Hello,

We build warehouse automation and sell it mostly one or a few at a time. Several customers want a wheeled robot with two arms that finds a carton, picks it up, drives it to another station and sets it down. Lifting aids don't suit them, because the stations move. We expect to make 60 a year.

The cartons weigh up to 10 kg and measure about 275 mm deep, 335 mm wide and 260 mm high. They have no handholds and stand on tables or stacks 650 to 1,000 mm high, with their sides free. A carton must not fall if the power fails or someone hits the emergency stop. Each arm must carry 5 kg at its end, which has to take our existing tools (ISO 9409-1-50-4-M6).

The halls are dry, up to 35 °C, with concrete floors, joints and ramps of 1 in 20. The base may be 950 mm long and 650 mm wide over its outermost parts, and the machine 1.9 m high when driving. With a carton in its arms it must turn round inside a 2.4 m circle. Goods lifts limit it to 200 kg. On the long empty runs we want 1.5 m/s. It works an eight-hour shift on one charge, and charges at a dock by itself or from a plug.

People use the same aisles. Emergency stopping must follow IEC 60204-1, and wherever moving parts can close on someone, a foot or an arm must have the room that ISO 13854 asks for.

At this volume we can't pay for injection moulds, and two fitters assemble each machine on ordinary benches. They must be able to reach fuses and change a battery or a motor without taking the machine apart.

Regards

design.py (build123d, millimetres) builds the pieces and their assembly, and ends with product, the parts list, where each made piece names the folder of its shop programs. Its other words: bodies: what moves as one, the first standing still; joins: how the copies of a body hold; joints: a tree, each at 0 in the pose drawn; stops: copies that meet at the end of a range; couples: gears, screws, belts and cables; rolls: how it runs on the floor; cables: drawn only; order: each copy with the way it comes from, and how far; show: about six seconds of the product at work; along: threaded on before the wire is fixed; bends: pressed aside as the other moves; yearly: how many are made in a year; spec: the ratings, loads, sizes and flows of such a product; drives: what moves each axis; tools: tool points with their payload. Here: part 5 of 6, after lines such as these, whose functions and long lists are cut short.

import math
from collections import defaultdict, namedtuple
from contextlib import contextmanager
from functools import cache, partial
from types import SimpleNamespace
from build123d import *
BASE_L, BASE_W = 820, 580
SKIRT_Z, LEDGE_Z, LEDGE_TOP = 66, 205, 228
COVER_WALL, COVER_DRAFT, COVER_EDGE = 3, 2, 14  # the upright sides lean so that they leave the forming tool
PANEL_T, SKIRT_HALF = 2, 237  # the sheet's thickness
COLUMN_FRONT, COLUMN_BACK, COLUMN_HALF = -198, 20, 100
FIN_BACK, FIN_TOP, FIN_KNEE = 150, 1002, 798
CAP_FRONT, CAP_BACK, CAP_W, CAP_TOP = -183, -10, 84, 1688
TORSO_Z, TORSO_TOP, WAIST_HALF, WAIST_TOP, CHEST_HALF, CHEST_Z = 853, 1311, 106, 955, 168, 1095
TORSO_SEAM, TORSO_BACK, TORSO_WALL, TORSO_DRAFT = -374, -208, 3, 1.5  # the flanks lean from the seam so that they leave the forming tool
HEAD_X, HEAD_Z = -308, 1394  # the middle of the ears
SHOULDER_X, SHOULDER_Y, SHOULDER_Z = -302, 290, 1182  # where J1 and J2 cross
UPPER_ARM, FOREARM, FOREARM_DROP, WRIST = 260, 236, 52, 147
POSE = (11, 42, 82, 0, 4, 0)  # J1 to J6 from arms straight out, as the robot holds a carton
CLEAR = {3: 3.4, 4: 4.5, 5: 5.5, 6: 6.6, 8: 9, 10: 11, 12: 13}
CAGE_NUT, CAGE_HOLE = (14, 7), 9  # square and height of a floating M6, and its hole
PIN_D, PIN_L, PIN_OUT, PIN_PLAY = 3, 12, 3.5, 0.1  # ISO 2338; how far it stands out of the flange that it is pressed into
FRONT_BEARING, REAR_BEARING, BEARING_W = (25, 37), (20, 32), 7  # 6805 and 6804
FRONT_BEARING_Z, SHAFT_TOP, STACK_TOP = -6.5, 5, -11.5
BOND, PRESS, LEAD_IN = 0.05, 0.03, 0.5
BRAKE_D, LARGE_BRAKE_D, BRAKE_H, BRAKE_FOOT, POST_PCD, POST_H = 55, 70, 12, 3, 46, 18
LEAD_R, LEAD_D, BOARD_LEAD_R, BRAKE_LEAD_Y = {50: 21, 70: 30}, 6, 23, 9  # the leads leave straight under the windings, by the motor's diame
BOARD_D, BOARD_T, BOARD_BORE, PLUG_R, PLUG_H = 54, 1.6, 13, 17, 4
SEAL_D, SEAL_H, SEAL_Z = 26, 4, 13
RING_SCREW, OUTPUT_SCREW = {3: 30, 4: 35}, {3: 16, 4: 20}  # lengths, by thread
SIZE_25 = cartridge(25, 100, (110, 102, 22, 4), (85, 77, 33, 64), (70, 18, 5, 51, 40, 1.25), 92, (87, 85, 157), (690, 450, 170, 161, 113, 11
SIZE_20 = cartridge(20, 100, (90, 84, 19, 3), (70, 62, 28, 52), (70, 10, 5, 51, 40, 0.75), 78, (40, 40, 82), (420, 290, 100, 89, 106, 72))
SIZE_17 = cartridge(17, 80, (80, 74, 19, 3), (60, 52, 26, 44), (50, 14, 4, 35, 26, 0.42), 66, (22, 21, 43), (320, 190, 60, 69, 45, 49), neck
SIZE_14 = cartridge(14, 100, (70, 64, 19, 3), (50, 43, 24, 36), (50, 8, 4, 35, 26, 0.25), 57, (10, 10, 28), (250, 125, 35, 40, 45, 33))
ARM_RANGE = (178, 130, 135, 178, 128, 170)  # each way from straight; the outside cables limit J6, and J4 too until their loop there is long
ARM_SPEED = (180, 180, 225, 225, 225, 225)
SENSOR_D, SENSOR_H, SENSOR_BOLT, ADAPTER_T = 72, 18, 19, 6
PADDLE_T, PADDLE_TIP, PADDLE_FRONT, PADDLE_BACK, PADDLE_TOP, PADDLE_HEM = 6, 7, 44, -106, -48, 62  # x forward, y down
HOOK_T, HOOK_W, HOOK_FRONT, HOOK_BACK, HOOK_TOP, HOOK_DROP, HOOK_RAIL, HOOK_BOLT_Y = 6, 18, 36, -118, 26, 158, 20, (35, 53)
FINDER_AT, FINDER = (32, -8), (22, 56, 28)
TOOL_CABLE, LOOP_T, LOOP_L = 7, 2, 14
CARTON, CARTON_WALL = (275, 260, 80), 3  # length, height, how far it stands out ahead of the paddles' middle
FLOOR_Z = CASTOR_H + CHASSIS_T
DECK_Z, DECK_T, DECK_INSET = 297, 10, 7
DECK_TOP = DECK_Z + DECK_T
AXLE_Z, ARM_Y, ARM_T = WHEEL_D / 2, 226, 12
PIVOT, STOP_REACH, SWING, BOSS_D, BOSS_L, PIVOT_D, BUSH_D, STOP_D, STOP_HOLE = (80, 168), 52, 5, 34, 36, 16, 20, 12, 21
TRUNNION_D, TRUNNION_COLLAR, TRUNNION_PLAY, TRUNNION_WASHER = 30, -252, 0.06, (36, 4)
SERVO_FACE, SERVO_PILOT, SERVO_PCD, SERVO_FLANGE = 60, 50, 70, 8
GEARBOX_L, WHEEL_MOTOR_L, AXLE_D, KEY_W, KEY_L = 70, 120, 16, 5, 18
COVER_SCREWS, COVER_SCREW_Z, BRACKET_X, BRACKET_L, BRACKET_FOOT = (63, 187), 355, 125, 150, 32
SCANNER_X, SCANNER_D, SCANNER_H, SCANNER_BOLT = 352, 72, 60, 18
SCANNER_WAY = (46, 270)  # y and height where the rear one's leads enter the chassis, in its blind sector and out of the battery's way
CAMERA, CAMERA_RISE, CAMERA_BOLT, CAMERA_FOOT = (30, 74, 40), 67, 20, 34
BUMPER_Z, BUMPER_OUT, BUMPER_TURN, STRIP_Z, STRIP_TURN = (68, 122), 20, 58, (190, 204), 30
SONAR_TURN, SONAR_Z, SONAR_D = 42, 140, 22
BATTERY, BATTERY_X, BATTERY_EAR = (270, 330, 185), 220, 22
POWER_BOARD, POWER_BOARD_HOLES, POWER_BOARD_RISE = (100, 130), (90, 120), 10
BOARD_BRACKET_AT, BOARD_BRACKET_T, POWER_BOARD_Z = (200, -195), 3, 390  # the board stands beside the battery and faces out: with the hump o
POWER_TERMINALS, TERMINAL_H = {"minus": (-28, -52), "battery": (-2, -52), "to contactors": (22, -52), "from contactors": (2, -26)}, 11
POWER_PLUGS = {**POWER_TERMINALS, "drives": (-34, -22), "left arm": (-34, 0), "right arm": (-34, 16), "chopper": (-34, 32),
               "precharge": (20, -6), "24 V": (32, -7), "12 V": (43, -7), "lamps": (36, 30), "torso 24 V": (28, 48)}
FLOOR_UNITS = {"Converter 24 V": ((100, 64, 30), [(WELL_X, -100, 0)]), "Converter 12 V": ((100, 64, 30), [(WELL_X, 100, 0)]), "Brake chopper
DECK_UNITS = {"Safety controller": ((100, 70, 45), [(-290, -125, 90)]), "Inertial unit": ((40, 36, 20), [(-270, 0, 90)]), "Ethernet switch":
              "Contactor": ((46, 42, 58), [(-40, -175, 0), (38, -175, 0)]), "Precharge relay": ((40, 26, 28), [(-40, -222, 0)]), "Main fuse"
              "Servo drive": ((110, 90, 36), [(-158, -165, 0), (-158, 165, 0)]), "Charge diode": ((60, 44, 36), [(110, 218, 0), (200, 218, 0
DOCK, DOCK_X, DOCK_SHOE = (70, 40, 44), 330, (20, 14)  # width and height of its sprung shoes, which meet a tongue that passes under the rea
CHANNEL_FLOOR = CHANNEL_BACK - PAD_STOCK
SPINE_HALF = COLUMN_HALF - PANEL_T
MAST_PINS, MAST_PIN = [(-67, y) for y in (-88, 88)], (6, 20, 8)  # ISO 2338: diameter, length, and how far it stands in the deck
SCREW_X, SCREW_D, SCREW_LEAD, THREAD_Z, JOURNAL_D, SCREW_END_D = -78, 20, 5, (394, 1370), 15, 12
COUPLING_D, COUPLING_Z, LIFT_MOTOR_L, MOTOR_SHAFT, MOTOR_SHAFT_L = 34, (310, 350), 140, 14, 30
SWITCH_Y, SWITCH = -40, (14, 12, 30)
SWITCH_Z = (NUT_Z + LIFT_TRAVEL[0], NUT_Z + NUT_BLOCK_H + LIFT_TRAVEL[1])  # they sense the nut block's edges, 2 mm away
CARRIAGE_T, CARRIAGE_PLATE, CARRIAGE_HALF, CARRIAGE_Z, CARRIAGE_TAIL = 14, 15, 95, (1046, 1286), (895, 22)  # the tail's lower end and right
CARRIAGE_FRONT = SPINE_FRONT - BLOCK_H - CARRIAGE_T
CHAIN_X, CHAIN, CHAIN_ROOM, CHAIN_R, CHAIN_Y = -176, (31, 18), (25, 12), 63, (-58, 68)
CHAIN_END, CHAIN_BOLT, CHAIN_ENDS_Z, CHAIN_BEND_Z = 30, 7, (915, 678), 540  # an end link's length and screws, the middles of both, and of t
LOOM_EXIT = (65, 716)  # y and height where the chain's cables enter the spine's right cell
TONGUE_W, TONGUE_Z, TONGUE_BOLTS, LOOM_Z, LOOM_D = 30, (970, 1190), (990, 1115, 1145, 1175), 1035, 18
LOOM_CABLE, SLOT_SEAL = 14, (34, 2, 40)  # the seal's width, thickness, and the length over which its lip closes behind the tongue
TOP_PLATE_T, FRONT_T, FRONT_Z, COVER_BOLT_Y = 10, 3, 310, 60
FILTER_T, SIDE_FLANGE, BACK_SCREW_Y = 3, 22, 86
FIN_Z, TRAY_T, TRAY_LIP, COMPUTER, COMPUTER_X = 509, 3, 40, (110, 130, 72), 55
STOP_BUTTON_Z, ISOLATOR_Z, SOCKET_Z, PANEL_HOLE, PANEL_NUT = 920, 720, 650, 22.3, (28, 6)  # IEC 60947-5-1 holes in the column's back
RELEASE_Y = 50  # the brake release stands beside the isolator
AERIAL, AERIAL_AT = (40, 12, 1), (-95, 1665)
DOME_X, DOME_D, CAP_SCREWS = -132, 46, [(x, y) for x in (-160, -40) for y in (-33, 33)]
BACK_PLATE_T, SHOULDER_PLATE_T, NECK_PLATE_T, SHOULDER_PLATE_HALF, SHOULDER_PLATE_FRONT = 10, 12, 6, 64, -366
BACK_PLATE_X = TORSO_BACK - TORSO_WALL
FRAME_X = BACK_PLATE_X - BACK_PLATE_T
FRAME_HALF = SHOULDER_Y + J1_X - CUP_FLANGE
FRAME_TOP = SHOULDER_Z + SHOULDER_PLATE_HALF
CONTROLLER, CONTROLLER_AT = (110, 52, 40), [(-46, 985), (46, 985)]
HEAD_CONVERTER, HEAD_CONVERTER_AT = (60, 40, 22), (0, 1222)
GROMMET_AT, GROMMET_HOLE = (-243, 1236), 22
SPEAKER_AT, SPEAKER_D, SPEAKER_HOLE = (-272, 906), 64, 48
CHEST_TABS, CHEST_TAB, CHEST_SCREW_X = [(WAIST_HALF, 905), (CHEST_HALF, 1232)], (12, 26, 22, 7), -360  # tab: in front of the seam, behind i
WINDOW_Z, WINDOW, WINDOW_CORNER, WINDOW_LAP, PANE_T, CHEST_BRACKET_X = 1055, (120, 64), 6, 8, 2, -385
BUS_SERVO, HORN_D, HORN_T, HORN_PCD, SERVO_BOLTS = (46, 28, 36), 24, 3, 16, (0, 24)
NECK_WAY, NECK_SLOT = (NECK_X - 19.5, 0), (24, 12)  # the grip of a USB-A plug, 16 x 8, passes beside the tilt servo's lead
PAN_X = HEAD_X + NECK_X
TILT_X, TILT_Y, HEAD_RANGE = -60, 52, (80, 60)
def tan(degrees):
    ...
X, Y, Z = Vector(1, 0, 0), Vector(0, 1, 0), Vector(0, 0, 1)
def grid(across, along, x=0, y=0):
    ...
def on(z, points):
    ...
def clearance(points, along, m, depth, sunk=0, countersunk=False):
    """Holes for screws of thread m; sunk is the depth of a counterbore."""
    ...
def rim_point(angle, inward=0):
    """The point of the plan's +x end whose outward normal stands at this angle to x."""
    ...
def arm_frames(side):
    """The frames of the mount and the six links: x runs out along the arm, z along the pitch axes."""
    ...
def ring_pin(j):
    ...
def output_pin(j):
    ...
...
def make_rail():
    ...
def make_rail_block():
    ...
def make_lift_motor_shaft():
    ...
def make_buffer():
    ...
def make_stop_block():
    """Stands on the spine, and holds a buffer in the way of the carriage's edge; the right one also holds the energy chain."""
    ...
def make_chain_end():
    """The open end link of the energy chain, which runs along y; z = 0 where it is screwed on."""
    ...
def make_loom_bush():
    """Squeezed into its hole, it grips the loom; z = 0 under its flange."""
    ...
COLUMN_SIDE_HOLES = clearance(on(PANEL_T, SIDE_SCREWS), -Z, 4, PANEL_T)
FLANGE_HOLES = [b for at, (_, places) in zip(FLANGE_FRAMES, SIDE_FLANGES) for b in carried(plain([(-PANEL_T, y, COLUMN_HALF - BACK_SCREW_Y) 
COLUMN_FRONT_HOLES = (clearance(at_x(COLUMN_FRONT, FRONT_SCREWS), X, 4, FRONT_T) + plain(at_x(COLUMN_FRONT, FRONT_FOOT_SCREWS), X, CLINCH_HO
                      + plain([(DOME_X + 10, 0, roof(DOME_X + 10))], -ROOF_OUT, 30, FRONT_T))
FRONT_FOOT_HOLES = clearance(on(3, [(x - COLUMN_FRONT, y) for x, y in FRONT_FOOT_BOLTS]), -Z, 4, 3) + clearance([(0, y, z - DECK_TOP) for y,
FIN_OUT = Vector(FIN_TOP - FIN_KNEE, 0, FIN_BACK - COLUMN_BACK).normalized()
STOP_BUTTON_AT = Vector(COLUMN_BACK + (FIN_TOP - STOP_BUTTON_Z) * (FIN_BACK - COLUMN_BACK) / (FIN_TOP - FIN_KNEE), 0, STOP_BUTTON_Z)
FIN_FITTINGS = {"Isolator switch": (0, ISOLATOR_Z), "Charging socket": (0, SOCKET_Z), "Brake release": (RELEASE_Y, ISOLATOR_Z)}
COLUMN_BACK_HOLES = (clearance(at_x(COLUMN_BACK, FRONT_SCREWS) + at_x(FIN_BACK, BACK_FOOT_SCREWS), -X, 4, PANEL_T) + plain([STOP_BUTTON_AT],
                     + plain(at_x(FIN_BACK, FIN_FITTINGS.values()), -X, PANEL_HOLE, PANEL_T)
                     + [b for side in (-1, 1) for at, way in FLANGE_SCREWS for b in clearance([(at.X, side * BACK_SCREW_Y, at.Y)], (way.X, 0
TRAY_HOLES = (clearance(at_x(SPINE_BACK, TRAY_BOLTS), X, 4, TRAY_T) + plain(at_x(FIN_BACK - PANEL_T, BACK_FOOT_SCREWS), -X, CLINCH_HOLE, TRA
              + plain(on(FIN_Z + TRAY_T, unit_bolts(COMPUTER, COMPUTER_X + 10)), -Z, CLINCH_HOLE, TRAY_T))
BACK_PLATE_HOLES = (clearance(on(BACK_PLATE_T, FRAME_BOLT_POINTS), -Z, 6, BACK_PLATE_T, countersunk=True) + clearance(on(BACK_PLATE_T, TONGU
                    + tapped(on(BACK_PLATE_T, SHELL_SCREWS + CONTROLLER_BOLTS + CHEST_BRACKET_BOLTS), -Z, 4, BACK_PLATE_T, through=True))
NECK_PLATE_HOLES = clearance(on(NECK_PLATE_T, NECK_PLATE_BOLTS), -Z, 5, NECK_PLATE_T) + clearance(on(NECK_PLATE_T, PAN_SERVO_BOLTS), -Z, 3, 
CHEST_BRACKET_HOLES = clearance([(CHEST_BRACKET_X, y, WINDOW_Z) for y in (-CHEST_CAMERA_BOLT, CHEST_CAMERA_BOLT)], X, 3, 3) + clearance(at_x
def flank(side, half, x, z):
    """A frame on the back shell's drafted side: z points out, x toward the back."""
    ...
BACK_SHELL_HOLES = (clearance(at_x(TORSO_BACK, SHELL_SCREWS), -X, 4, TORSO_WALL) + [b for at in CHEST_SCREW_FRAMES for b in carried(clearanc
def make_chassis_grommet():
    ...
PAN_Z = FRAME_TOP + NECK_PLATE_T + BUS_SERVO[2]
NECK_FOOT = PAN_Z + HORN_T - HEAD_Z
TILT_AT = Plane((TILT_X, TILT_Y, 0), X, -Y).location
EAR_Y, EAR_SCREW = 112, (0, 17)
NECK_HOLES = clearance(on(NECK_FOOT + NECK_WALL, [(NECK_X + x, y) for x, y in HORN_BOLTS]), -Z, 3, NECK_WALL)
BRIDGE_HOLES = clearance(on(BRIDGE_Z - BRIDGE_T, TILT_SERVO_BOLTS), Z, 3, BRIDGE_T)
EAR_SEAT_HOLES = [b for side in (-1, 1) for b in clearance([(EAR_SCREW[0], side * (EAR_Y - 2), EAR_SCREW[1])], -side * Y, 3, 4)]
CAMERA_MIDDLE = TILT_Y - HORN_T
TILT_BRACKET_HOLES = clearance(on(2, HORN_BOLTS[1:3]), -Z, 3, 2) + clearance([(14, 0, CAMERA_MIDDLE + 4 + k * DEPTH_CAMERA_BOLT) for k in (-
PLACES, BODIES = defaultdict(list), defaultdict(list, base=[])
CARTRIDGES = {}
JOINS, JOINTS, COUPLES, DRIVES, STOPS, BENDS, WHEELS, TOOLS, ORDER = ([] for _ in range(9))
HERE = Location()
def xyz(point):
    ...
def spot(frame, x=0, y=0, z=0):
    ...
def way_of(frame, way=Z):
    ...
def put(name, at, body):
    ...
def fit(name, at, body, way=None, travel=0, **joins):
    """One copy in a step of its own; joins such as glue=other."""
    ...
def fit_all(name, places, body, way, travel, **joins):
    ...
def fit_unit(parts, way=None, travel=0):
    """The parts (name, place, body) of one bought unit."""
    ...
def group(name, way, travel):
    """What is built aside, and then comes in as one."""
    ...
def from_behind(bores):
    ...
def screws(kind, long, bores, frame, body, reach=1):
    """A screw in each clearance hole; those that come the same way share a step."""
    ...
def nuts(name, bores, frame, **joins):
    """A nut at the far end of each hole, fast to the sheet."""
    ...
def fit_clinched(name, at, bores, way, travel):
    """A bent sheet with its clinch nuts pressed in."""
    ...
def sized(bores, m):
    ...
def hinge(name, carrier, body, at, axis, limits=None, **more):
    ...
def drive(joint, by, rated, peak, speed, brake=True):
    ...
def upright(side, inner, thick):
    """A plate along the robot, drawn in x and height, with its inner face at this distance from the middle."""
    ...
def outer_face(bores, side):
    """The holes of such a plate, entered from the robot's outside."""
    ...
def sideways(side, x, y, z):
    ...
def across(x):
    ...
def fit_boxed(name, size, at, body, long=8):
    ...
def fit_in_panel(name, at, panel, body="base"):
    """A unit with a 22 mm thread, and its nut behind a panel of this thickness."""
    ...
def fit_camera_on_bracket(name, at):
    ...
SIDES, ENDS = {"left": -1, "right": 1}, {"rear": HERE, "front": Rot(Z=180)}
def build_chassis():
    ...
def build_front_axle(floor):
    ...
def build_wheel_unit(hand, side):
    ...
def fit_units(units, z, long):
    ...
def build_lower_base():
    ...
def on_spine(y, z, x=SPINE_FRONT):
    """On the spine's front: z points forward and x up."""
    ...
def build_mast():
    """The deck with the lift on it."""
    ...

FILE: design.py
def build_column_covers():
    fit_clinched("Computer tray", HERE, TRAY_HOLES, X, 10)
    screws("Cap", 10, from_behind(sized(TRAY_HOLES, 4)), HERE, "base")
    fit_boxed("Computer", COMPUTER, Pos(COMPUTER_X + 10, 0, FIN_Z + TRAY_T), "base")
    with group("column front", -X, 230):
        with group("column cap", Z, 10):
            cap = fit("Column cap", HERE, "base")
            fit_in_panel("Top camera", Pos(DOME_X, 0, CAP_TOP), 3)
            for side in SIDES.values():
                fit("Aerial", sideways(side, AERIAL_AT[0], CAP_W / 2 - 3 - AERIAL[2], AERIAL_AT[1]), "base", -Z, 80, glue=cap)
        front = fit_clinched("Column front", HERE, COLUMN_FRONT_HOLES, -Z, 10)
        for end in ENDS.values():
            fit("Slot seal", Pos(COLUMN_FRONT + FRONT_T + SLOT_SEAL[1] / 2, 0, 0) * end, "base", X, 10, glue=front)
        screws("Tapping", 9.5, from_behind(sized(COLUMN_FRONT_HOLES, 3)), HERE, "base")
    screws("Button", 10, sized(COLUMN_FRONT_HOLES, 4), HERE, "base")
    foot_at = Pos(COLUMN_FRONT, 0, DECK_TOP)
    fit("Front foot", foot_at, "base", -X, 10)
    screws("Cap", 12, FRONT_FOOT_HOLES[:2], foot_at, "base")
    screws("Button", 8, from_behind(FRONT_FOOT_HOLES[2:]), foot_at, "base")
    for hand, side in SIDES.items():
        at = upright(side, SPINE_HALF, PANEL_T)
        with group(f"{hand} column side", side * Y, 30):
            panel = fit(f"{hand.title()} column side", at, "base")
            nuts("Clinch nut", [b._replace(at=Vector(b.at.X, b.at.Y, PANEL_T / 2 + side * (b.at.Z - PANEL_T / 2))) for b in FLANGE_HOLES], at, press=panel)
            fit("Vent filter", upright(side, SPINE_HALF - FILTER_T, FILTER_T), "base", -side * Y, 10, glue=panel)
        screws("Button", 8, outer_face(COLUMN_SIDE_HOLES, side), at, "base")
    with group("column back", X, 60):
        fit("Column back", HERE, "base")
        fit_in_panel("Emergency stop button", Plane(STOP_BUTTON_AT, Y, FIN_OUT).location, PANEL_T)
        for name, (y, z) in FIN_FITTINGS.items():
            fit_in_panel(name, Plane((FIN_BACK, y, z), Y, X).location, PANEL_T)
    screws("Button", 8, COLUMN_BACK_HOLES, HERE, "base")


def build_upper_base():
    fit_units(DECK_UNITS, DECK_TOP, 10)
    fit_camera_on_bracket("deck camera", ENDS["front"] * Pos(CAMERA_BACK, 0, DECK_TOP))
    bracket_at = Pos(*BOARD_BRACKET_AT, DECK_TOP) * Rot(Z=90)
    board_at = Plane((BOARD_BRACKET_AT[0], BOARD_BRACKET_AT[1] - BOARD_BRACKET_T - POWER_BOARD_RISE, POWER_BOARD_Z), -Z, -Y).location
    fit("Board bracket", bracket_at, "base", Z, 10)
    screws("Cap", 12, BOARD_BRACKET_HOLES, bracket_at, "base")
    fit_all("Board standoff", [board_at * Pos(x, y, -POWER_BOARD_RISE) for x, y in grid(*POWER_BOARD_HOLES)], "base", -Y, 10)
    fit("Power board", board_at, "base", -Y, 20)
    screws("Cap", 6, clearance(on(BOARD_T, grid(*POWER_BOARD_HOLES)), -Z, 3, BOARD_T), board_at, "base", 80)
    for x in (-BRACKET_X, BRACKET_X):
        for side in SIDES.values():
            at = Pos(x, side * BRACKET_Y, DECK_TOP) * Rot(Z=90 * side)
            fit_clinched("Cover bracket", at, COVER_BRACKET_HOLES, Z, 10)
            screws("Cap", 12, COVER_BRACKET_HOLES, at, "base")
    fit("Battery", Pos(BATTERY_X, 0, DECK_TOP), "base", X, 200)
    screws("Cap", 12, BATTERY_HOLES, Pos(BATTERY_X, 0, DECK_TOP), "base")
    for name, way in (("Deck cover", -1), ("Hump", 1)):
        fit(name, HERE, "base", way * X, BASE_L / 2 + 30)
        screws("Button", 8, cover_holes(way), HERE, "base")


def build_torso():
    plate_at, neck_at, pan_at = across(FRAME_X), Pos(0, 0, FRAME_TOP), Pos(PAN_X, 0, PAN_Z)
    with group("torso", -X, 20):
        fit("Back plate", plate_at, "torso")
        fit_all("Shoulder plate", [Pos(SHOULDER_X, 0, SHOULDER_Z) * upright(side, FRAME_HALF - SHOULDER_PLATE_T, SHOULDER_PLATE_T) for side in SIDES.values()], "torso", -X, 10)
        screws("Countersunk", 20, sized(BACK_PLATE_HOLES, 6), plate_at, "torso")
        for y, z in CONTROLLER_AT:
            fit_boxed("Arm controller", CONTROLLER, on_spine(y, z, FRAME_X), "torso", 10)
        fit_boxed("Head converter", HEAD_CONVERTER, on_spine(*HEAD_CONVERTER_AT, FRAME_X) * Rot(Z=90), "torso", 10)
        with group("neck plate", Z, 10):
            fit("Neck plate", neck_at, "torso")
            pan = fit_unit([("Bus servo", pan_at, "torso"), ("Servo horn", pan_at, "head")], Z, 10)
            screws("Cap", 12, from_behind(sized(NECK_PLATE_HOLES, 3)), neck_at, "torso")
        screws("Cap", 16, sized(NECK_PLATE_HOLES, 5), neck_at, "torso")
        shell = fit("Back shell", HERE, "torso", X, 170)
        screws("Button", 10, sized(BACK_SHELL_HOLES, 4), HERE, "torso")
        for side in SIDES.values():
            fit("Shoulder trim", flank(side, CHEST_HALF, SHOULDER_X, SHOULDER_Z), "torso", side * Y, 10, glue=shell)
            fit("Grommet", flank(side, CHEST_HALF, *GROMMET_AT), "torso", side * Y, 10)
            fit("Speaker", flank(side, WAIST_HALF, *SPEAKER_AT) * Pos(0, 0, 2 * BOND), "torso", side * Y, 25, glue=shell)
        tongue = fit("Tongue", across(BACK_PLATE_X), "torso", X, 10)
    bolts = screws("Cap", 50, from_behind(sized(BACK_PLATE_HOLES, 8)), plate_at, "torso")
    BENDS.extend([f"Slot seal-{k}", other] for k in (1, 2) for other in (tongue, *bolts))  # the bolts lie inside the tongue, which alone touches the lips
    with group("chest camera", -X, 20):
        fit("Chest bracket", HERE, "torso")
        fit("Chest camera", Pos(CHEST_BRACKET_X, 0, WINDOW_Z) * Rot(Z=180), "torso", -X, 10)
        screws("Cap", 8, from_behind(sized(CHEST_BRACKET_HOLES, 3)), HERE, "torso")
    screws("Cap", 10, sized(CHEST_BRACKET_HOLES, 4), HERE, "torso")
    hinge("head pan", "torso", "head", pan_at.position, Z, (-HEAD_RANGE[0], HEAD_RANGE[0]))
    drive("head pan", pan, 2, 4, 90, brake=False)


def close_chest():
    with group("chest", -X, 60):
        shell = fit("Chest shell", HERE, "torso")
        fit("Chest window", HERE, "torso", X, 20, glue=shell)
        for half, z in CHEST_TABS:
            for side in SIDES.values():
                fit("Chest tab", sideways(side, TORSO_SEAM, half - TORSO_WALL, z), "torso", -side * Y, 10, glue=shell)
    screws("Tapping", 9.5, sized(BACK_SHELL_HOLES, 3), HERE, "torso")

def build_head():
    at = Pos(HEAD_X, 0, HEAD_Z)
    bracket_at = at * TILT_AT * Pos(0, 0, HORN_T)
    with group("head", Z, 40):
        frame = fit("Head frame", at, "head")
        with group("tilting camera", -X, 60):
            tilt = fit_unit([("Bus servo", at * TILT_AT, "head"), ("Servo horn", at * TILT_AT, "camera")])
            fit("Tilt bracket", bracket_at, "camera", -Y, 10)
            screws("Cap", 6, TILT_BRACKET_HOLES[:2], bracket_at, "camera")
            fit("Head camera", bracket_at * Plane((12, 0, CAMERA_MIDDLE + 4), -X, Y).location, "camera", -X, 10)
            screws("Cap", 8, TILT_BRACKET_HOLES[2:], bracket_at, "camera")
        screws("Cap", 8, BRIDGE_HOLES, at, "head")
        fit("Head chin", at, "head", -Z, 100, glue=frame)
    screws("Cap", 8, NECK_HOLES, at, "head")
    fit("Head crown", at, "head", Z, 70)
    screws("Tapping", 9.5, EAR_SEAT_HOLES, at, "head")
    for side in SIDES.values():
        fit("Ear", at * sideways(side, 0, EAR_Y - 2, 0), "head", side * Y, 10, snap=frame)
    fit("Visor window", at, "head", -X, 10, glue=frame)
    hinge("head tilt", "head", "camera", (at * TILT_AT).position, Y, (-HEAD_RANGE[1], HEAD_RANGE[1]))
    drive("head tilt", tilt, 2, 4, 90, brake=False)


def fit_bearing(name, at, carrier, rotor, way, seat):
    outer, inner = fit_unit([(f"{name} outer ring", at, carrier), (f"{name} inner ring", at, rotor)], way, 45)
    JOINS.append([outer, seat, "press"])
    return inner


def build_cartridge(joint, j, at, out_at, carrier, driven, axis, sense, neck):
    """One joint: built on the bench, pushed into its seat and screwed down. sense is -1 where the link that moves carries it."""
    rotor, up, n = f"{joint} rotor", way_of(at), j.size

    def level(z):
        return at * Pos(0, 0, z)

    with group(joint, up, 10 - j.board_z + 30):
        cup = fit(f"Motor cup {n}", at, carrier)
        fit("Joint dowel", at * Pos(*ring_pin(j)[0], PIN_OUT - PIN_L), carrier, up, PIN_L, press=cup)
        rear = fit_bearing("Rear bearing", level(j.floor_z - BEARING_W), carrier, rotor, up, cup)
        stator, _ = fit_unit([(f"Stator {n}", at, carrier), (f"Windings {n}", at, carrier)], up, 40)
        JOINS.append([stator, cup, "glue"])
        with group(rotor, up, 70):
            shaft = fit(f"Rotor shaft {n}", at, rotor, press=rear)
            magnets = fit(f"Rotor {n}", at, rotor, -up, 55, glue=shaft)
        with group(f"{joint} shield", up, 15):
            shield = fit(f"Bearing shield {j.motor}", at, carrier, press=cup)
            JOINS.append([fit_bearing("Front bearing", level(FRONT_BEARING_Z), carrier, rotor, -up, shield), shaft, "press"])
        _, spline = fit_unit([(f"Flexspline ring {n}", at, carrier), (f"Circular spline {n}", out_at, driven)], up, j.top)
        wave = fit(f"Wave generator {n}", at, rotor, up, j.top)  # into the flexspline's open, toothed end
        screws("Cap", 10, WAVE_HOLES, at, rotor, j.top)
        fit("Tube seal", level(SEAL_Z), rotor, up, 25, press=wave)
        with group(f"{joint} output", up, j.top - j.output_ring_z):
            flange = fit(f"{'Neck flange' if neck else 'Output disc'} {n}", out_at, driven)
            fit("Joint dowel", out_at * Pos(*output_pin(j)[0], j.top - PIN_OUT), driven, -up, PIN_L, press=flange)
            tube = fit(f"Cable tube {n}", at, driven, -up, 10, press=flange)
        if neck:
            screws("Cap", OUTPUT_SCREW[j.m], neck_flange_holes(j), out_at, driven)
        _, race = fit_unit([("Tube bearing outer ring", level(j.motor_ring_z), rotor), ("Tube bearing inner ring", level(j.motor_ring_z), driven)], -up, 15)
        JOINS.append([race, tube, "press"])
        brake, _ = fit_unit([(j.brake, level(j.back_z), carrier), (f"{j.brake} disc", level(j.back_z), rotor)], -up, 22)
        fit_all("Joint standoff", [at * Pos(x, y, j.back_z - BRAKE_FOOT) * FLIP for x, y in POSTS], carrier, -up, 20)
        fit("Motor encoder ring", level(j.motor_ring_z), rotor, -up, 10, glue=shaft)  # medium retaining compound: both rings pull off again, and free brake, seal and reducer
        fit("Output encoder ring", level(j.output_ring_z), driven, -up, 10, glue=tube)
        if j is SIZE_25:
            fit("Gap pad", level(j.board_z), carrier, -up, 10, glue=brake)
        with group(f"{joint} board", -up, 10):
            board = fit("Joint board", level(j.board_z) * FLIP, carrier)
            fit("Encoder reader", level(j.board_z), carrier, up, 10, solder=board)
        screws("Cap", 6, clearance(on(j.board_z - BOARD_T, POSTS), Z, 3, BOARD_T), at, carrier)
    screws("Cap", RING_SCREW[j.m], ring_holes(j), at, carrier)
    CARTRIDGES[joint] = j, at, carrier, driven
    hinge(rotor, carrier, rotor, at.position, axis)
    COUPLES.append({"follows": rotor, "drive": joint, "ratio": sense * (j.ratio + 1), "between": [wave, spline], "unit": True})
    return stator, magnets


def build_arm(hand, side):
    mount, shoulder, upper, elbow, fore, wrist, tool = frames = arm_frames(side)
    bodies = ["torso", *(f"{hand} {link}" for link in ("shoulder", "upper arm", "elbow", "forearm", "wrist", "tool"))]
    axes = [side * way_of(frame, way) for frame, way in zip(frames[1:], (-X, Z, Z, X, Z, X))]
    cartridges = [(SIZE_25, mount * J1_AT, shoulder * J1_AT), (SIZE_25, shoulder * J2_AT, upper * J2_AT), (SIZE_20, elbow * J3_AT, upper * J3_ON_UPPER_ARM),
                  (SIZE_17, elbow * J4_AT, fore * J4_ON_FOREARM), (SIZE_17, wrist * J5_AT, fore * J5_AT), (SIZE_14, wrist * J6_AT, tool * Pos(-WRIST, 0, 0) * J6_AT)]

    def joint(k, reversed=False, neck=False):
        name, (j, *places), pair = f"{hand} J{k + 1}", cartridges[k], bodies[k:k + 2]
        hinge(name, *pair, frames[k + 1].position, axes[k], (-ARM_RANGE[k] - POSE[k], ARM_RANGE[k] - POSE[k]))
        drive(name, build_cartridge(name, j, *places, *pair[::-1 if reversed else 1], axes[k], -1 if reversed else 1, neck), *j.rating[1:], ARM_SPEED[k])

    def cap(name, frame, port, body, link):
        fit(f"{name} joint cap", frame * port.at, body, way_of(frame * port.at), 10, snap=link)

    joint(0, neck=True)
    housing = fit("Shoulder", shoulder, bodies[1], way_of(shoulder, X), 25)
    screws("Countersunk", 20, SHOULDER_PORTS[2].holes, shoulder, bodies[1])
    joint(1)
    cap("Large", shoulder, SHOULDER_PORTS[1], bodies[1], housing)
    beam = fit("Upper arm", upper, bodies[2], way_of(upper), 50)
    screws("Cap", OUTPUT_SCREW[4], UPPER_ARM_PORTS[1].holes, upper, bodies[2])
    with group(bodies[3], -way_of(elbow), 50):
        housing = fit("Elbow", elbow, bodies[3])
        joint(2, reversed=True)
        joint(3, neck=True)
        cap("Middle", elbow, ELBOW_PORTS[1], bodies[3], housing)
    screws("Cap", OUTPUT_SCREW[3], UPPER_ARM_PORTS[3].holes, upper, bodies[2])
    cap("Large", upper, UPPER_ARM_PORTS[1], bodies[2], beam)
    cap("Middle", upper, UPPER_ARM_PORTS[3], bodies[2], beam)
    fork = fit("Forearm", fore, bodies[4], way_of(fore, X), 25)
    screws("Countersunk", 16, FOREARM_PORTS[2].holes, fore, bodies[4])
    with group(bodies[5], way_of(wrist), 20):
        head = fit("Wrist", wrist, bodies[5])
        joint(4, reversed=True)
        joint(5)
        cap("Small", wrist, WRIST_PORTS[1], bodies[5], head)
    screws("Cap", OUTPUT_SCREW[3], FOREARM_PORTS[1].holes, fore, bodies[4])
    cap("Small", fore, FOREARM_PORTS[1], bodies[4], fork)
    for name, frame, body, link in (("Shoulder", shoulder, bodies[1], f"Shoulder-{len(PLACES['Shoulder'])}"), ("Arm", upper, bodies[2], beam), ("Wrist", wrist, bodies[5], head)):
        strap = put(f"{name} strap", frame, body)
        ORDER.append({"put": [strap], "in_place": "wound"})
        JOINS.append([strap, link, "tie"])
        loop_at = frame * cable_loop_frame(name, side)
        fit("Cable loop", loop_at, body, way_of(loop_at), 10, sew=strap)
    build_tool(hand, side, tool, bodies[6])


def build_tool(hand, side, tool, body):
    sensor_at, frame_at, paddle_at, out = tool * FORWARD, tool * Rot(X=90 - 90 * side), paddle_frame(tool, side), way_of(tool, X)
    flange_at, adapter_at = sensor_at * Pos(0, 0, -TOOL_FACE), sensor_at * Pos(0, 0, SENSOR_H)
    flange = fit("Tool flange", flange_at, body, out, 40)
    screws("Cap", OUTPUT_SCREW[3], TOOL_FLANGE_HOLES, flange_at, body)
    fit("Force sensor", sensor_at, body, out, 10)
    screws("Cap", 16, SENSOR_HOLES, sensor_at, body)
    with group(f"{hand} paddle frame", out, 10):
        fit("Paddle frame", frame_at, body)
        fit("Paddle adapter", adapter_at, body, -out, 10)
        screws("Countersunk", 16, sized(ADAPTER_HOLES, 6), adapter_at, body)
    screws("Cap", 12, sized(ADAPTER_HOLES, 5), adapter_at, body)
    inward, holes = way_of(paddle_at), paddle_holes(side)
    hook_at = paddle_at * (Pos(0, 0, -HOOK_T) if side > 0 else FLIP)  # one hook serves both hands
    with group(f"{hand} paddle", inward, 10):
        paddle = fit(f"{hand.title()} paddle", paddle_at, body)
        fit("Carton finder", paddle_at * Pos(FINDER_AT[0], side * FINDER_AT[1], 0), body, -inward, 10)
        screws("Countersunk", 12, holes[2:4], paddle_at, body)
        fit("Paddle hook", hook_at, body, -inward, 10)
        screws("Countersunk", 20, holes[4:], paddle_at, body)
        fit_all("Lock nut M5", [paddle_at * Pos(x, side * y, -HOOK_T) * FLIP for x, y in HOOK_BOLTS], body, -inward, 10)
        fit("Paddle lip", paddle_at * Pos(LIP_AT[0], side * LIP_AT[1], 0) * Rot(Z=90 - 90 * side), body, inward, 10)
        screws("Button", 16, outer_face(sized(HOOK_HOLES, 4), -side), hook_at, body)
    screws("Countersunk", 20, holes[:2], paddle_at, body)
    fit("Friction pad", paddle_at * Pos((PADDLE_FRONT + PADDLE_BACK) / 2, side * (PADDLE_TOP + PADDLE_HEM) / 2, PADDLE_T), body, inward, 10, glue=paddle)
    TOOLS.append({"on": flange, "at": xyz(tool.position), "payload_kg": 5})


def load_carton():
    """It stands on the lips of both paddles, so it doesn't drop without power, but in a sudden stop only friction keeps it from sliding off forward; the pads only steady it."""
    at = paddle_frame(arm_frames(1)[6], 1)
    carton, pad = fit("Carton", at, "carton", way_of(at, X), CARTON[0]), f"Friction pad-{len(PLACES['Friction pad'])}"
    JOINTS.append({"name": "carton", "type": "slide", "on": "right tool", "moves": "carton", "at": xyz(at.position), "axis": xyz(way_of(at, X)), "range": [0, CARTON[0]], "loose": True, "holds_by": [pad, carton]})


build_front_axle(build_chassis())
for hand, side in SIDES.items():
    build_wheel_unit(hand, side)
build_lower_base()
build_mast()
build_column_covers()
build_upper_base()
build_torso()
for hand, side in SIDES.items():
    build_arm(hand, side)
close_chest()
build_head()
load_carton()


def copies(name, piece):
    return [at * piece for at in PLACES[name]]


# ================================================================ cables
CABLES = []
RED, BLUE = "#b0241c rubber", "#27428c rubber"


def within(body, points, frame=HERE):
    return [(body, spot(frame, *p)) for p in points]


def corners_of(d, corners):
    """Straight runs from corner to corner, with a bend at each."""
    points = [p for _, p in corners]
    runs = [b - a for a, b in zip(points, points[1:])]
    through = [[corners[0][0], points[0], runs[0]]]
    for (body, p), before, after in zip(corners[1:], runs, runs[1:]):
        reach = min(3.6 * d * tan(before.get_angle(after) / 2) + 1, *(run.length * (0.95 if run in (runs[0], runs[-1]) else 0.48) for run in (before, after)))
        through += [[body, p - before.normalized() * reach, before], [body, p + after.normalized() * reach, after]]
    through.append([corners[-1][0], points[-1], runs[-1]])
    return [[body, xyz(p), xyz(way.normalized())] for body, p, way in through]


def cable(d, corners, finish="black rubber"):
    CABLES.append({"d": d, "finish": finish, "through": corners_of(d, corners)})


def loose_cable(d, marks):
    """A free curve through its marks."""
    points = [p for _, p in marks]
    ways = [(b - p).normalized() + (p - a).normalized() for a, p, b in zip(points, points[1:], points[2:])]
    ways = [points[1] - points[0], *ways, points[-1] - points[-2]]
    CABLES.append({"d": d, "finish": "black rubber", "through": [[body, xyz(p), xyz(way.normalized())] for (body, p), way in zip(marks, ways)]})


def base_cable(d, *corners, finish="black rubber"):
    cable(d, within("base", corners), finish)


def plug(name, along, rise, copy=0):
    """From a boxed unit's row of plugs, straight out."""
    size = {**{unit: facts[0] for unit, facts in (FLOOR_UNITS | DECK_UNITS).items()}, "Computer": COMPUTER, "Arm controller": CONTROLLER, "Head converter": HEAD_CONVERTER}[name]
    return [tuple(spot(PLACES[name][copy], along, 0, size[2] + out)) for out in (0, rise)]


def board_plug(name, out, aside=0):
    """From the power board straight out, to this distance from the robot's middle."""
    (x, y), rise = POWER_PLUGS[name], TERMINAL_H if name in POWER_TERMINALS else 1
    start = spot(PLACES["Power board"][0], x + aside, y, BOARD_T + rise)
    return [tuple(start), (start.X, -out, start.Z)]


def down_from_board(name, place, lane, height, aside=0):
    """From a plug forward in a lane over or under the fuses, and down through the deck at its place in the opening."""
    (x, y), (start, out) = place, board_plug(name, lane, aside)
    corner = [(out[0] - 50, -lane, height)] if height > POWER_BOARD_Z else [(out[0] - 28, -lane, height), (x, -lane, height)]
    return [start, out, *corner, (x, y, height), (x, y, 235)]


def wire_base():
    battery = BATTERY_X - BATTERY[0] / 2 - 12
    base_cable(7, (battery, 137, 420), (-20, 160, 420), *plug("Main fuse", 20, 45)[::-1], finish=RED)
    base_cable(7, *plug("Main fuse", -20, 55), (36, 118, 390), (36, 50, 390), (-18, 50, 440), (-18, 50, 720), (60, 5, 720), (FIN_BACK - 45, 5, ISOLATOR_Z), finish=RED)
    base_cable(7, (FIN_BACK - 45, -5, ISOLATOR_Z), (60, -5, 720), (-18, -25, 720), (-18, -25, 460), (48, -70, 432), (48, -215, 432), (100, -250, 392), *board_plug("battery", 250)[::-1], finish=RED)
    base_cable(7, (battery, 123, 400), (46, 123, 400), (62, 70, 415), (62, -90, 442), (62, -215, 442), (105, -250, 418), *board_plug("minus", 250)[::-1])
    base_cable(4, (battery, -130, 412), (-60, -130, 412), (-150, -130, 396), *plug("Safety controller", -8, 44)[::-1])  # the pack's charge, temperatures and warnings
    base_cable(7, *board_plug("to contactors", 250), (90, -250, 368), (48, -210, 408), *plug("Contactor", 10, 43, 1)[::-1], finish=RED)
    base_cable(7, *plug("Contactor", -10, 30, 1), *plug("Contactor", 10, 30)[::-1], finish=RED)
    base_cable(7, *board_plug("from contactors", 262), (40, -262, 388), (-44, -222, 408), *plug("Contactor", -4, 43)[::-1], finish=RED)
    base_cable(6, *down_from_board("chopper", (106, -177), 252, 488), (102, -60, 222), *plug("Brake chopper", -30, 77)[::-1])
    # Dock and socket each come through a fused diode of their own to the battery's side of the isolator
    base_cable(8, (DOCK_X - DOCK[1] / 2, 0, 80), (*DOCK_LEAD, 80), (*DOCK_LEAD, 184), (205, 0, 184), (110, 138, 184), (9, 138, 184), (9, 138, 376), (64, 200, 376), *plug("Charge diode", -15, 33)[::-1])
    base_cable(7, (FIN_BACK - 45, 0, SOCKET_Z), (70, 0, SOCKET_Z), (-18, 36, SOCKET_Z), (-18, 36, 470), (45, 80, 440), (45, 210, 440), *plug("Charge diode", -15, 97, 1)[::-1])
    for copy, y in enumerate((192, 200)):
        base_cable(5, *plug("Charge diode", 12, 50 + 8 * copy, copy), (0, y, 393 + 8 * copy), *plug("Main fuse", -12 + 6 * copy, 58 + 8 * copy)[::-1], finish=RED)
        base_cable(5, *plug("Charge diode", 22, 66 + 6 * copy, copy), (40, y, 409 + 6 * copy), (40, 126, 409 + 6 * copy), (battery, 126, 409 + 6 * copy))
    base_cable(5, (FIN_BACK - 45, RELEASE_Y, ISOLATOR_Z), (40, RELEASE_Y, ISOLATOR_Z), (-18, -56, 700), (-18, -56, 390), (36, -60, 370), (36, -108, 370), (-150, -108, 388), *plug("Safety controller", 14, 36)[::-1])
    base_cable(7, *down_from_board("24 V", (88, -194), 250, 324), *plug("Converter 24 V", 30, 65)[::-1])
    base_cable(7, *down_from_board("12 V", (97, -194), 240, 324), (162, -60, 235), *plug("Converter 12 V", 30, 75)[::-1])
    # The precharge starts between the contactors, with a fuse of its own; the safety controller works its relay and reads the feedback contact
    base_cable(3, *plug("Contactor", -5, 16, 1), *plug("Precharge fuse", 8, 40)[::-1], finish=RED)
    base_cable(3, *plug("Precharge fuse", -8, 22), *plug("Precharge relay", 12, 18)[::-1], finish=RED)
    base_cable(3, *plug("Precharge relay", 2, 28), (20, -238, 363), (70, -238, 350), (125, -232, 380), (165, -232, 380), *board_plug("precharge", 232)[::-1], finish=RED)
    base_cable(4, *plug("Precharge relay", -12, 30), (-150, -200, 365), *plug("Safety controller", -16, 20)[::-1])
    base_cable(8, *board_plug("drives", 240), (120, -240, 458), (-60, -190, 450), (-110, -165, 398), *plug("Servo drive", 0, 55)[::-1])
    base_cable(8, *plug("Servo drive", -38, 45, 1), (-245, 70, 388), (-245, -70, 388), *plug("Servo drive", -38, 45)[::-1])
    base_cable(4, *plug("Safety controller", 8, 28), *plug("Servo drive", -24, 37)[::-1])
    base_cable(4, *plug("Servo drive", -12, 30), (-236, -90, 373), (-236, 90, 373), *plug("Servo drive", -24, 30, 1)[::-1])
    base_cable(4, *plug("Safety controller", -35, 32), (-310, -60, 384), *plug("Ethernet switch", -28, 49)[::-1], finish=BLUE)
    base_cable(5, *plug("Converter 12 V", -15, 55), (-2, 122, 190), (-2, 122, 362), (-150, 112, 362), *plug("Ethernet switch", -20, 27)[::-1])
    for copy, (hand, side) in enumerate(SIDES.items()):  # wheel motors, with their brakes and encoders
        cable(7, within("base", [*plug("Servo drive", 38, 35, copy), (-48, side * 126, 378), (-48, side * 126, 200)])
              + within(f"{hand} swing arm", [(0, side * 66, z) for z in (200, AXLE_Z + SERVO_FACE / 2 + 12)]))
    base_cable(7, *plug("Servo drive", 20, 46, 1), (-38, 137, 389), (-38, 137, 187), (SCREW_X, 90, 187), (SCREW_X, SERVO_FACE / 2 + 12, 187))
    base_cable(5, *plug("Converter 24 V", -30, 55), (-12, -135, 190), (-12, -135, 380), (-150, -135, 380), *plug("Safety controller", -20, 28)[::-1])
    base_cable(6, *plug("Converter 12 V", -30, 50), (70, 15, 185), (-18, 8, 185), (-18, 8, 620), *plug("Computer", -35, 36)[::-1])
    base_cable(5, *plug("Computer", -10, 50), (-18, 20, 634), (-18, 20, 370), (36, 30, 350), (36, 122, 350), (-150, 122, 370), *plug("Ethernet switch", 0, 35)[::-1], finish=BLUE)
    base_cable(4, *plug("Safety controller", 0, 34), (-150, -150, 386), (-56, -175, 386), plug("Contactor", -16, 0)[0])
    base_cable(4, *plug("Safety controller", 4, 44), (-150, -146, 396), (-10, -160, 396), *plug("Contactor", -16, 31, 1)[::-1])
    base_cable(5, tuple(STOP_BUTTON_AT - FIN_OUT * 45), tuple(STOP_BUTTON_AT - FIN_OUT * 70), (-18, -45, 800), (-18, -45, 380), (36, -50, 360), (36, -115, 360), (-150, -115, 372), *plug("Safety controller", 20, 20)[::-1])
    base_cable(4, *plug("Inertial unit", 0, 35), *plug("Ethernet switch", -35, 27)[::-1])
    # Scanners: their points to the switch, their supply and stop outputs to the safety controller. The rear one's leads stay under the deck until they are ahead of the battery.
    data, stop = ([(k - SCANNER_X, SCANNER_D / 2, DECK_Z - 10), *((DECK_WAYS[4][0] + k, DECK_WAYS[4][1], z) for z in (DECK_Z - 10, DECK_Z + 25))] for k in (-3, 3))
    base_cable(4, *data, *plug("Ethernet switch", -25, 22)[::-1], finish=BLUE)
    base_cable(4, *stop, (-325, -60, 376), *plug("Safety controller", 28, 24)[::-1])
    data, stop = ([(SCANNER_X + k, SCANNER_D / 2, DECK_Z - 10), (SCANNER_X + k, 56 + k, DECK_Z - 10), (295, SCANNER_WAY[0] + k, DECK_Z - 10), *((x, SCANNER_WAY[0] + k, SCANNER_WAY[1]) for x in (262, 205))] for k in (3, -3))
    base_cable(4, *data, (110, 128, 200), (10, 128, 200), (10, 128, 388), (-150, 150, 388), *plug("Ethernet switch", 25, 40)[::-1], finish=BLUE)
    base_cable(4, *stop, (130, -20, 250), (76, -124, 202), (12, -124, 202), (12, -124, 392), (-150, -156, 392), *plug("Safety controller", -28, 38)[::-1])
    base_cable(4, (-CAMERA_BACK, 34, DECK_TOP + CAMERA_RISE), (-340, 34, DECK_TOP + CAMERA_RISE), *plug("Ethernet switch", -12, 39)[::-1], finish=BLUE)
    for end in (-1, 1):  # cameras, sonars, lamps and bumper of each end
        base_cable(4, (end * CAMERA_BACK, 34, FLOOR_Z + CAMERA_RISE), (end * 300, 34, 200), (end * 30, 40, 200) if end > 0 else (-140, 40, 200), *([] if end > 0 else [(-130, 130, 225)]), (-12 * end, 136, 225), (-12 * end, 136, 352),
                   (-150, 140, 356), *plug("Ethernet switch", 35, 21)[::-1], finish=BLUE)
        for side in (-1, 1):
            sonar, lamp, edge = ([(end * x, side * y, z) for x, y in (rim_point(angle, inward) for inward in depths)] for angle, z, depths in ((SONAR_TURN, SONAR_Z, (22, 50)), (50, sum(STRIP_Z) / 2 - 2, (0, 40)), (50, 112, (0, 13))))
            place, lane = (115 + 3 * end, 3 * side - 191), 226.5 + 1.5 * side
            way_in = [(-215, side * 160, 172), (20, side * 168, 172), (120, side * 150, 172)] if end < 0 else [(215, side * 150, 172)]
            base_cable(3, *lamp, (end * 280, side * 160, 172), *way_in, (place[0] + 8, -165, 200), *down_from_board("lamps", place, lane, 322 + 2 * end, 3 * side)[::-1])
            base_cable(3, *sonar, (end * 285, side * 150, 180), (end * 215, side * 105, 180), (8, side * 105, 166), *[(8, -105, 166)] * (side > 0), (-6, -121, 215), (-6, -121, 372), (-150, -112, 380),
                       *plug("Safety controller", 28, 28)[::-1])
        base_cable(3, *edge, (*edge[1][:2], 165), (end * 280, 130, 170), (end * 215, 120, 170), (25, 120, 150), (25, -122, 150), (-22, -122, 200), (-22, -122, 366), (-150, -122, 366),
                   *plug("Safety controller", 35, 14)[::-1])
    for z in SWITCH_Z:
        base_cable(3, (CHANNEL_FLOOR - 7, SWITCH_Y, z - SWITCH[2] / 2), (CHANNEL_FLOOR - 7, SWITCH_Y, z - 40), (-72, -44, z - 60), (-72, -44, 430), (-122, -36, 400), (*DECK_WAYS[1][:2], 340), (*DECK_WAYS[1][:2], 260), (-122, 75, 260), (-54, 138, 260), (-54, 138, 368),
                   *plug("Servo drive", 29, 25, 1)[::-1])
    base_cable(4, (DOME_X, 0, CAP_TOP - 12), (DOME_X + 10, 0, 1600), (-12, 0, 1585), (-12, 0, 1540), (-12, -12, 1000), (-12, -12, 660), *plug("Computer", 15, 76)[::-1])
    for side in (-1, 1):
        base_cable(2, (AERIAL_AT[0], side * (CAP_W / 2 - 3 - AERIAL[2]), AERIAL_AT[1]), (AERIAL_AT[0], side * 24, AERIAL_AT[1]), (DOME_X + 10, side * 6, 1635), (DOME_X + 10, side * 6, 1595), (-20, side * 6, 1585),
                   (-20, side * 6, 690), *plug("Computer", 32 + 4 * side, 106)[::-1])


def wire_torso():
    (moving, fixed), (exit_y, exit_z), way = CHAIN_Y, LOOM_EXIT, DECK_WAYS[6]
    top, foot = (z + CHAIN_END / 2 for z in CHAIN_ENDS_Z)
    loop = [(moving, CHAIN_BEND_Z), (moving + CHAIN_R, CHAIN_BEND_Z - CHAIN_R), (fixed, CHAIN_BEND_Z)]

    def in_chain(x, short=0):
        """Points and headings from the moving end link round to the fixed one."""
        marks = zip(("torso", "base", "base", "base", "base"), [(moving, top - short), *loop, (fixed, foot - short)], (-Z, -Z, Y, Z, Z))
        return [[body, xyz((x, y, z)), xyz(heading)] for body, (y, z), heading in marks]

    CABLES.append({"d": CHAIN[1], "finish": "black plastic", "through": in_chain(CHAIN_X, CHAIN_END)})
    # In it, side by side: each arm's supply, 24 V for the torso, and Ethernet; each has its place in the chain and in the two bushes
    for d, place, (u, v), start, end, finish in (
            (6, -9, (-2.8, 2.8), plug("Arm controller", 30, 40), [(-92, 100, 200), (78, 100, 200), (88, -130, 212), *down_from_board("left arm", (88, -177), 236, 470)[::-1]], "black rubber"),
            (6, -3, (2.8, 2.8), plug("Arm controller", 30, 40, 1), [(-86, 108, 192), (88, 108, 192), (97, -130, 204), *down_from_board("right arm", (97, -177), 244, 479)[::-1]], "black rubber"),
            (5, 3, (-2.8, -2.8), plug("Arm controller", 38, 34), [(-98, 116, 184), (112, 116, 184), (112, -150, 196), *down_from_board("torso 24 V", (105, -194), 232, 324)[::-1]], "black rubber"),
            (5, 9, (2.8, -2.8), plug("Arm controller", 38, 34, 1), [(-80, 100, 270), (-44, 132, 270), (-44, 132, 364), (-150, 128, 382), *plug("Ethernet switch", 12, 47)[::-1]], BLUE)):
        x, behind = CHAIN_X + place, CARRIAGE_FRONT + CARRIAGE_T + 24 + v
        upper = corners_of(d, within("torso", [*start, (-300, u, LOOM_Z + v), (behind, u, LOOM_Z + v), (behind, u, LOOM_Z - 45), (CHAIN_X + 13 + v / 2, moving + 7 + u / 2, top + 40), (x, moving, top + 14), (x, moving, top)]))
        lower = corners_of(d, within("base", [(x, fixed, foot - 2 * CHAIN_END), (x, exit_y + u, exit_z + v), (way[0] + v, exit_y + u, exit_z + v), (way[0] + v, way[1] + u, end[0][2]), *end]))
        CABLES.append({"d": d, "finish": finish, "through": upper + in_chain(x)[1:-1] + lower})
    cable(6, within("torso", [*plug("Arm controller", 10, 25), *plug("Arm controller", 10, 25, 1)[::-1]]))
    cable(4, within("torso", [(CHEST_BRACKET_X, 30, WINDOW_Z), (-330, 30, WINDOW_Z), *plug("Arm controller", 25, 40, 1)[::-1]]))
    # The head's servos hang on the switched rail, through their converter; their bus goes the same way
    cable(5, within("torso", [*plug("Arm controller", 35, 24, 1), (-285, 22, 1100), *plug("Head converter", 18, 42)[::-1]]))
    cable(3, within("torso", [*plug("Head converter", -18, 28), (PAN_X + 40, -40, 1235), (PAN_X + 30, -40, 1270), (PAN_X + 24, -30, 1275), (PAN_X + 24, -BUS_SERVO[1] / 2, 1275)]))
    head, (x, _) = Pos(HEAD_X, 0, HEAD_Z), NECK_WAY
    for d, y, start, end in ((3, 3, [*plug("Head converter", 0, 70), (PAN_X - 12, 36, 1222), (PAN_X - 12, 36, 1262)], within("head", [(-20, 70, 0), (TILT_X + BUS_SERVO[0] - BUS_SERVO[1] / 2, 70, 0)], head)),
                             (4, -3, [*plug("Arm controller", 42, 45, 1), (PAN_X - 12, -36, 1200), (PAN_X - 12, -36, 1262)], within("camera", [(-25, -40, 12), (TILT_X + 12, -40, 0)], head))):
        cable(d, within("torso", [*start, (HEAD_X + x, y, 1275)]) + within("head", [(x, y, NECK_FOOT + 15), (-15, y, -30), (-12, y, 12)], head) + end)
    for copy, side in enumerate(SIDES.values()):
        cable(3, within("torso", [(SPEAKER_AT[0], side * (WAIST_HALF - 23), SPEAKER_AT[1]), (-280, side * 46, SPEAKER_AT[1]), *plug("Arm controller", -40, 19, copy)[::-1]]))

def wire_arm(copy, hand, side):
    _, shoulder, upper, elbow, fore, wrist, tool = arm_frames(side)
    joints = [CARTRIDGES[f"{hand} J{k}"] for k in range(1, 7)]

    def over_board(k, *points):
        """Points over a driver board: x, y and height above it."""
        j, at, carrier, _ = joints[k]
        return within(carrier, [(x, y, j.board_z - BOARD_T - high) for x, y, high in points], at)

    def chain_plug(k, toward):
        return over_board(k, (0, PLUG_R, PLUG_H), (toward * 14, PLUG_R - 3, PLUG_H + 1))

    def tube(k):
        return over_board(k, (0, PLUG_R, PLUG_H + 2), (0, 0, PLUG_H + 3))

    def on_link(name, frame, *points):
        """Points as x, forward and z."""
        return within(f"{hand} {name}", [(x, side * ahead, z) for x, ahead, z in points], frame)

    for j, at, carrier, _ in joints:  # leads of the motor with its thermistor, and of the brake, in glass-fibre sleeves; nothing moves along them
        lead = -LEAD_R[j.motor]
        cable(5, within(carrier, [(lead, 0, j.stack_z - j.winding), (lead, 0, j.back_z - 2), (-BOARD_LEAD_R - 0.5, 0, j.board_z)], at), RED)
        cable(1.5, within(carrier, [(-BOARD_LEAD_R, BRAKE_LEAD_Y, z) for z in (j.back_z - BRAKE_H, j.board_z)], at))
    # The trunk, 2 x 1.5 mm2 and CAN in a braided sleeve against chafing, passes each board, which hangs on a crimped spur. It parts at every board in staggered single contacts, 4 across, which pass the tubes.
    cable(6, within("torso", [*plug("Arm controller", -15, 55, copy), (-316, side * 46, 1120)]) + chain_plug(0, 1)[::-1])
    cable(5, tube(0) + on_link("shoulder", shoulder, (-100, 0, 0), (-62, 0, -45), (-46, 0, -70)) + chain_plug(1, -1)[::-1])
    cable(5, tube(1) + on_link("upper arm", upper, (0, 0, 54), (28, 0, 54), (50, 0, 34), (UPPER_ARM - 48, 0, 24), (UPPER_ARM - 25, 0, 47), (UPPER_ARM, 0, 47)) + tube(2)[::-1])
    cable(5, chain_plug(2, -1) + on_link("elbow", elbow, (-25, 0, -82), (25, 0, -82)) + over_board(3, (14, PLUG_R - 3, PLUG_H + 8), (0, PLUG_R, PLUG_H)))
    cable(5, tube(3) + on_link("forearm", fore, (-84, 0, 0), (-66, 0, -30), (-54, 0, -54), (-32, 0, -55), (-18, 0, -68), (0, 0, -68)) + tube(4)[::-1])
    dip = within(f"{hand} wrist", [(13.5, -17, 45), (23, -17, 39.5), (30, -14.5, 28.5), (36, -8.5, 18.5), (46.5, 3.5, 8), (48.5, 11, 3.5)], wrist)
    loose_cable(5, over_board(4, (0, PLUG_R, PLUG_H)) + dip + over_board(5, (0, PLUG_R, PLUG_H)))

    def through_loop(name, body, frame, k):
        """Both mouths of a strap's loop."""
        return within(f"{hand} {body}", [(x, side * k, LOOP_T + TOOL_CABLE / 2 + 0.2) for x in (-LOOP_L / 2 - 2, LOOP_L / 2 + 2)], frame * cable_loop_frame(name, side))

    # Outside, a pair to the paddle. It is held only in the grommet and the three straps: between them a free loop of 320 over the shoulder for J1, which winds up 240 at most,
    # a bight for J2, one round the elbow, and 280 under the wrist for J6. The sensor's cable goes the whole bight, and comes back to its plug.
    ends = ([(98, -30, -30), (116, -44, 14), (126, -48, 44), (138, -44, 36), (138, -42, 20)], [(62, -14, -52), (36, -4, -64), (13, 0, -58), (9, 0, -SENSOR_D / 2)])
    for k, end in zip((-3.6, 3.6), ends):
        start = within("torso", [*plug("Arm controller", 20 - 10 * k / 3.6, 30, copy)[:1], (-300, side * 60, 1060), (-250, side * 143, 1120), (-237 + k, side * 141, 1180), (GROMMET_AT[0] + 3 + k, side * 140, GROMMET_AT[1] - 28)]
                       + [(GROMMET_AT[0] + k, side * y, GROMMET_AT[1]) for y in (CHEST_HALF - 10, CHEST_HALF + 4)]
                       + [(x + k, side * y, z + k / 2) for x, y, z in ((-250, 183, 1254), (-260, 182, 1282), (-256, 182, 1316))])
        crown = on_link("shoulder", shoulder, (-106 + k, -6, 160), (-102 + k, 38, 124), (-98 + k, 30, 80))
        bend = on_link("elbow", elbow, (-8, -72, -4 + k), (20, -74, -32 + k), (64, -67, -42 + k), (122, -57, -21 + k))
        rise = on_link("wrist", wrist, (-76, -42, 46 + k), (-10, -52, 26 + k), (40, -46, 0 + k))
        bight = on_link("tool", tool, (-38, -18 + k, -72), (15, -20 + k, -88), (58, -22 + k, -72), *end)
        marks = (start + crown + through_loop("Shoulder", "shoulder", shoulder, k) + on_link("shoulder", shoulder, (-88 + k, -54, 54), (-52, -64 + k, 66), (5, -54 + k, 70))
                 + on_link("upper arm", upper, (37, -72, 48 + k), (80, -58, 44 + k)) + through_loop("Arm", "upper arm", upper, k)
                 + on_link("upper arm", upper, (160, -30 + k, 60 + k / 2), (215, -44, 54 + k), (258, -62, 36 + k)) + bend + rise + through_loop("Wrist", "wrist", wrist, k) + bight)
        loose_cable(TOOL_CABLE, marks)
    for name, link, mark in (("Cable tie", "shoulder", crown[0]), ("Cable tie", "elbow", bend[1]), ("Cable tie", "forearm", rise[0]), *(("Cable wrap", "tool", mark) for mark in bight[:3])):
        (p, run), (q, _) = ([Vector(v) for v in one["through"][marks.index(mark)][1:]] for one in CABLES[-2:])
        ORDER.append({"put": [put(name, Plane((p + q) / 2, q - p - run * run.dot(q - p), run).location, f"{hand} {link}")], "in_place": "tied"})


wire_base()
wire_torso()
for copy, (hand, side) in enumerate(SIDES.items()):
    wire_arm(copy, hand, side)

REACH = [(0, 9.2, -17.8, 0, 8.6, 0), (0.1, 19.6, -38.4, 0.4, 18.7, -0.3), (-4.5, 16.8, -32.6, -10.2, 16.2, 12.4), (-9.7, 14.8, -28.7, -22.9, 15.8, 27.8),
         (-14.9, 13.8, -26.8, -33.8, 17.3, 41.4), (-20.2, 13.8, -26.7, -41.3, 20.2, 51.5)]  # J1 to J6, with the paddles parallel throughout


def arms(angles):
    return {f"{hand} J{k}": angle for hand in SIDES for k, angle in enumerate(angles, 1)}


SHOW = [{"move": {"roll": 400, "head pan": 35}, "seconds": 1.2}, {"move": {"lift": -295, "head pan": 0, "head tilt": -35}, "seconds": 2.2},
        *({"move": arms(angles), "seconds": 0.3, "steady": True} for angles in REACH), {"move": {"lift": -150, "head tilt": 0}, "seconds": 1}]


if __name__ == "__main__":
    assembly = Compound(children=[
        *copies("Chassis plate", make_chassis_plate()),  # Chassis plate
        *copies("Side web", make_side_web()),  # Side web
        *copies("Pivot pad", make_pivot_pad()),  # Pivot pad
        *copies("Cross web", make_cross_web()),  # Cross web
        *copies("End web", make_end_web()),  # End web
        *copies("Cage nut M6", make_weld_nut(6, *CAGE_NUT)),  # Cage nut M6
        *copies("Panel tab", make_panel_tab()),  # Panel tab
        *copies("Trunnion lug", make_trunnion_lug()),  # Trunnion lug
        *copies("Trunnion", make_trunnion()),  # Trunnion
        *copies("Axle beam", make_axle_beam()),  # Axle beam
        *copies("Beam foot", make_beam_foot()),  # Beam foot
        *copies("Beam boss", make_beam_boss()),  # Beam boss
        *copies("Beam bush", make_beam_bush()),  # Beam bush
        *copies("Trunnion washer", make_washer(TRUNNION_WASHER[0], CLEAR[8], TRUNNION_WASHER[1])),  # Trunnion washer
        *copies("Castor plate", make_castor_plate()),  # Castor plate
        *copies("Castor fork", make_castor_fork()),  # Castor fork
        *copies("Castor wheel", make_castor_wheel()),  # Castor wheel
        *copies("Castor foot", make_castor_foot()),  # Castor foot
        *copies("Swing arm", make_swing_arm()),  # Swing arm
        *copies("Pivot boss", make_pivot_boss()),  # Pivot boss
        *copies("Pivot bush", make_pivot_bush()),  # Pivot bush
        *copies("Wheel gear motor", make_servo_motor(WHEEL_MOTOR_L, GEARBOX_L)),  # Wheel gear motor
        *copies("Wheel axle", make_wheel_axle()),  # Wheel axle
        *copies("Pivot screw, thread lock", make_shoulder_screw(PIVOT_D, BOSS_L + 4, 12, 18)),  # Pivot screw, thread lock
        *copies("Stop screw, thread lock", make_shoulder_screw(STOP_D, 30, 10, 16)),  # Stop screw, thread lock
        *copies("Wheel hub", make_wheel_hub()),  # Wheel hub
        *copies("Tyre", make_tyre()),  # Tyre
        *copies("Axle washer", make_washer(25, CLEAR[6], 3)),  # Axle washer
        *copies("Hub cap", make_hub_cap()),  # Hub cap
        *copies("Converter 24 V", make_unit(FLOOR_UNITS["Converter 24 V"][0])),  # Converter 24 V
        *copies("Converter 12 V", make_unit(FLOOR_UNITS["Converter 12 V"][0])),  # Converter 12 V
        *copies("Chassis grommet", make_chassis_grommet()),  # Chassis grommet
        *copies("Dock contact", make_dock_contact()),  # Dock contact
        *copies("Board bracket", make_board_bracket()),  # Board bracket
        *copies("Board standoff", make_standoff(3, 5.5, POWER_BOARD_RISE, 6)),  # Board standoff
        *copies("Power board", make_power_board()),  # Power board
        *copies("Side skirt", make_side_skirt()),  # Side skirt
        *copies("Camera bracket", make_camera_bracket()),  # Camera bracket
        *copies("Base camera", make_camera(CAMERA, CAMERA_BOLT)),  # Base camera
        *copies("Fascia", make_fascia()),  # Fascia
        *copies("Bumper", make_bumper()),  # Bumper
        *copies("Light strip", make_light_strip()),  # Light strip
        *copies("Sonar", make_sonar()),  # Sonar
        *copies("Panel nut", make_washer(PANEL_NUT[0], 22, PANEL_NUT[1])),  # Panel nut
        *copies("Ledge standoff", make_standoff(4, 7, LEDGE_TOP - COVER_WALL - FLOOR_Z, 6)),  # Ledge standoff
        *copies("Ledge", make_ledge()),  # Ledge
        *copies("Deck", make_deck()),  # Deck
        *copies("Lift motor", make_servo_motor(LIFT_MOTOR_L)),  # Lift motor
        *copies("Lift motor shaft", make_lift_motor_shaft()),  # Lift motor shaft
        *copies("Lidar scanner", make_scanner()),  # Lidar scanner
        *copies("Spine", make_spine()),  # Spine
        *copies("Mast dowel", make_dowel(*MAST_PIN[:2])),  # Mast dowel
        *copies("Loom bush", make_loom_bush()),  # Loom bush
        *copies("Chain end", make_chain_end()),  # Chain end
        *copies("Rail", make_rail()),  # Rail
        *copies("Rail block", make_rail_block()),  # Rail block
        *copies("Stop block", make_stop_block()),  # Stop block
        *copies("Buffer", make_buffer()),  # Buffer
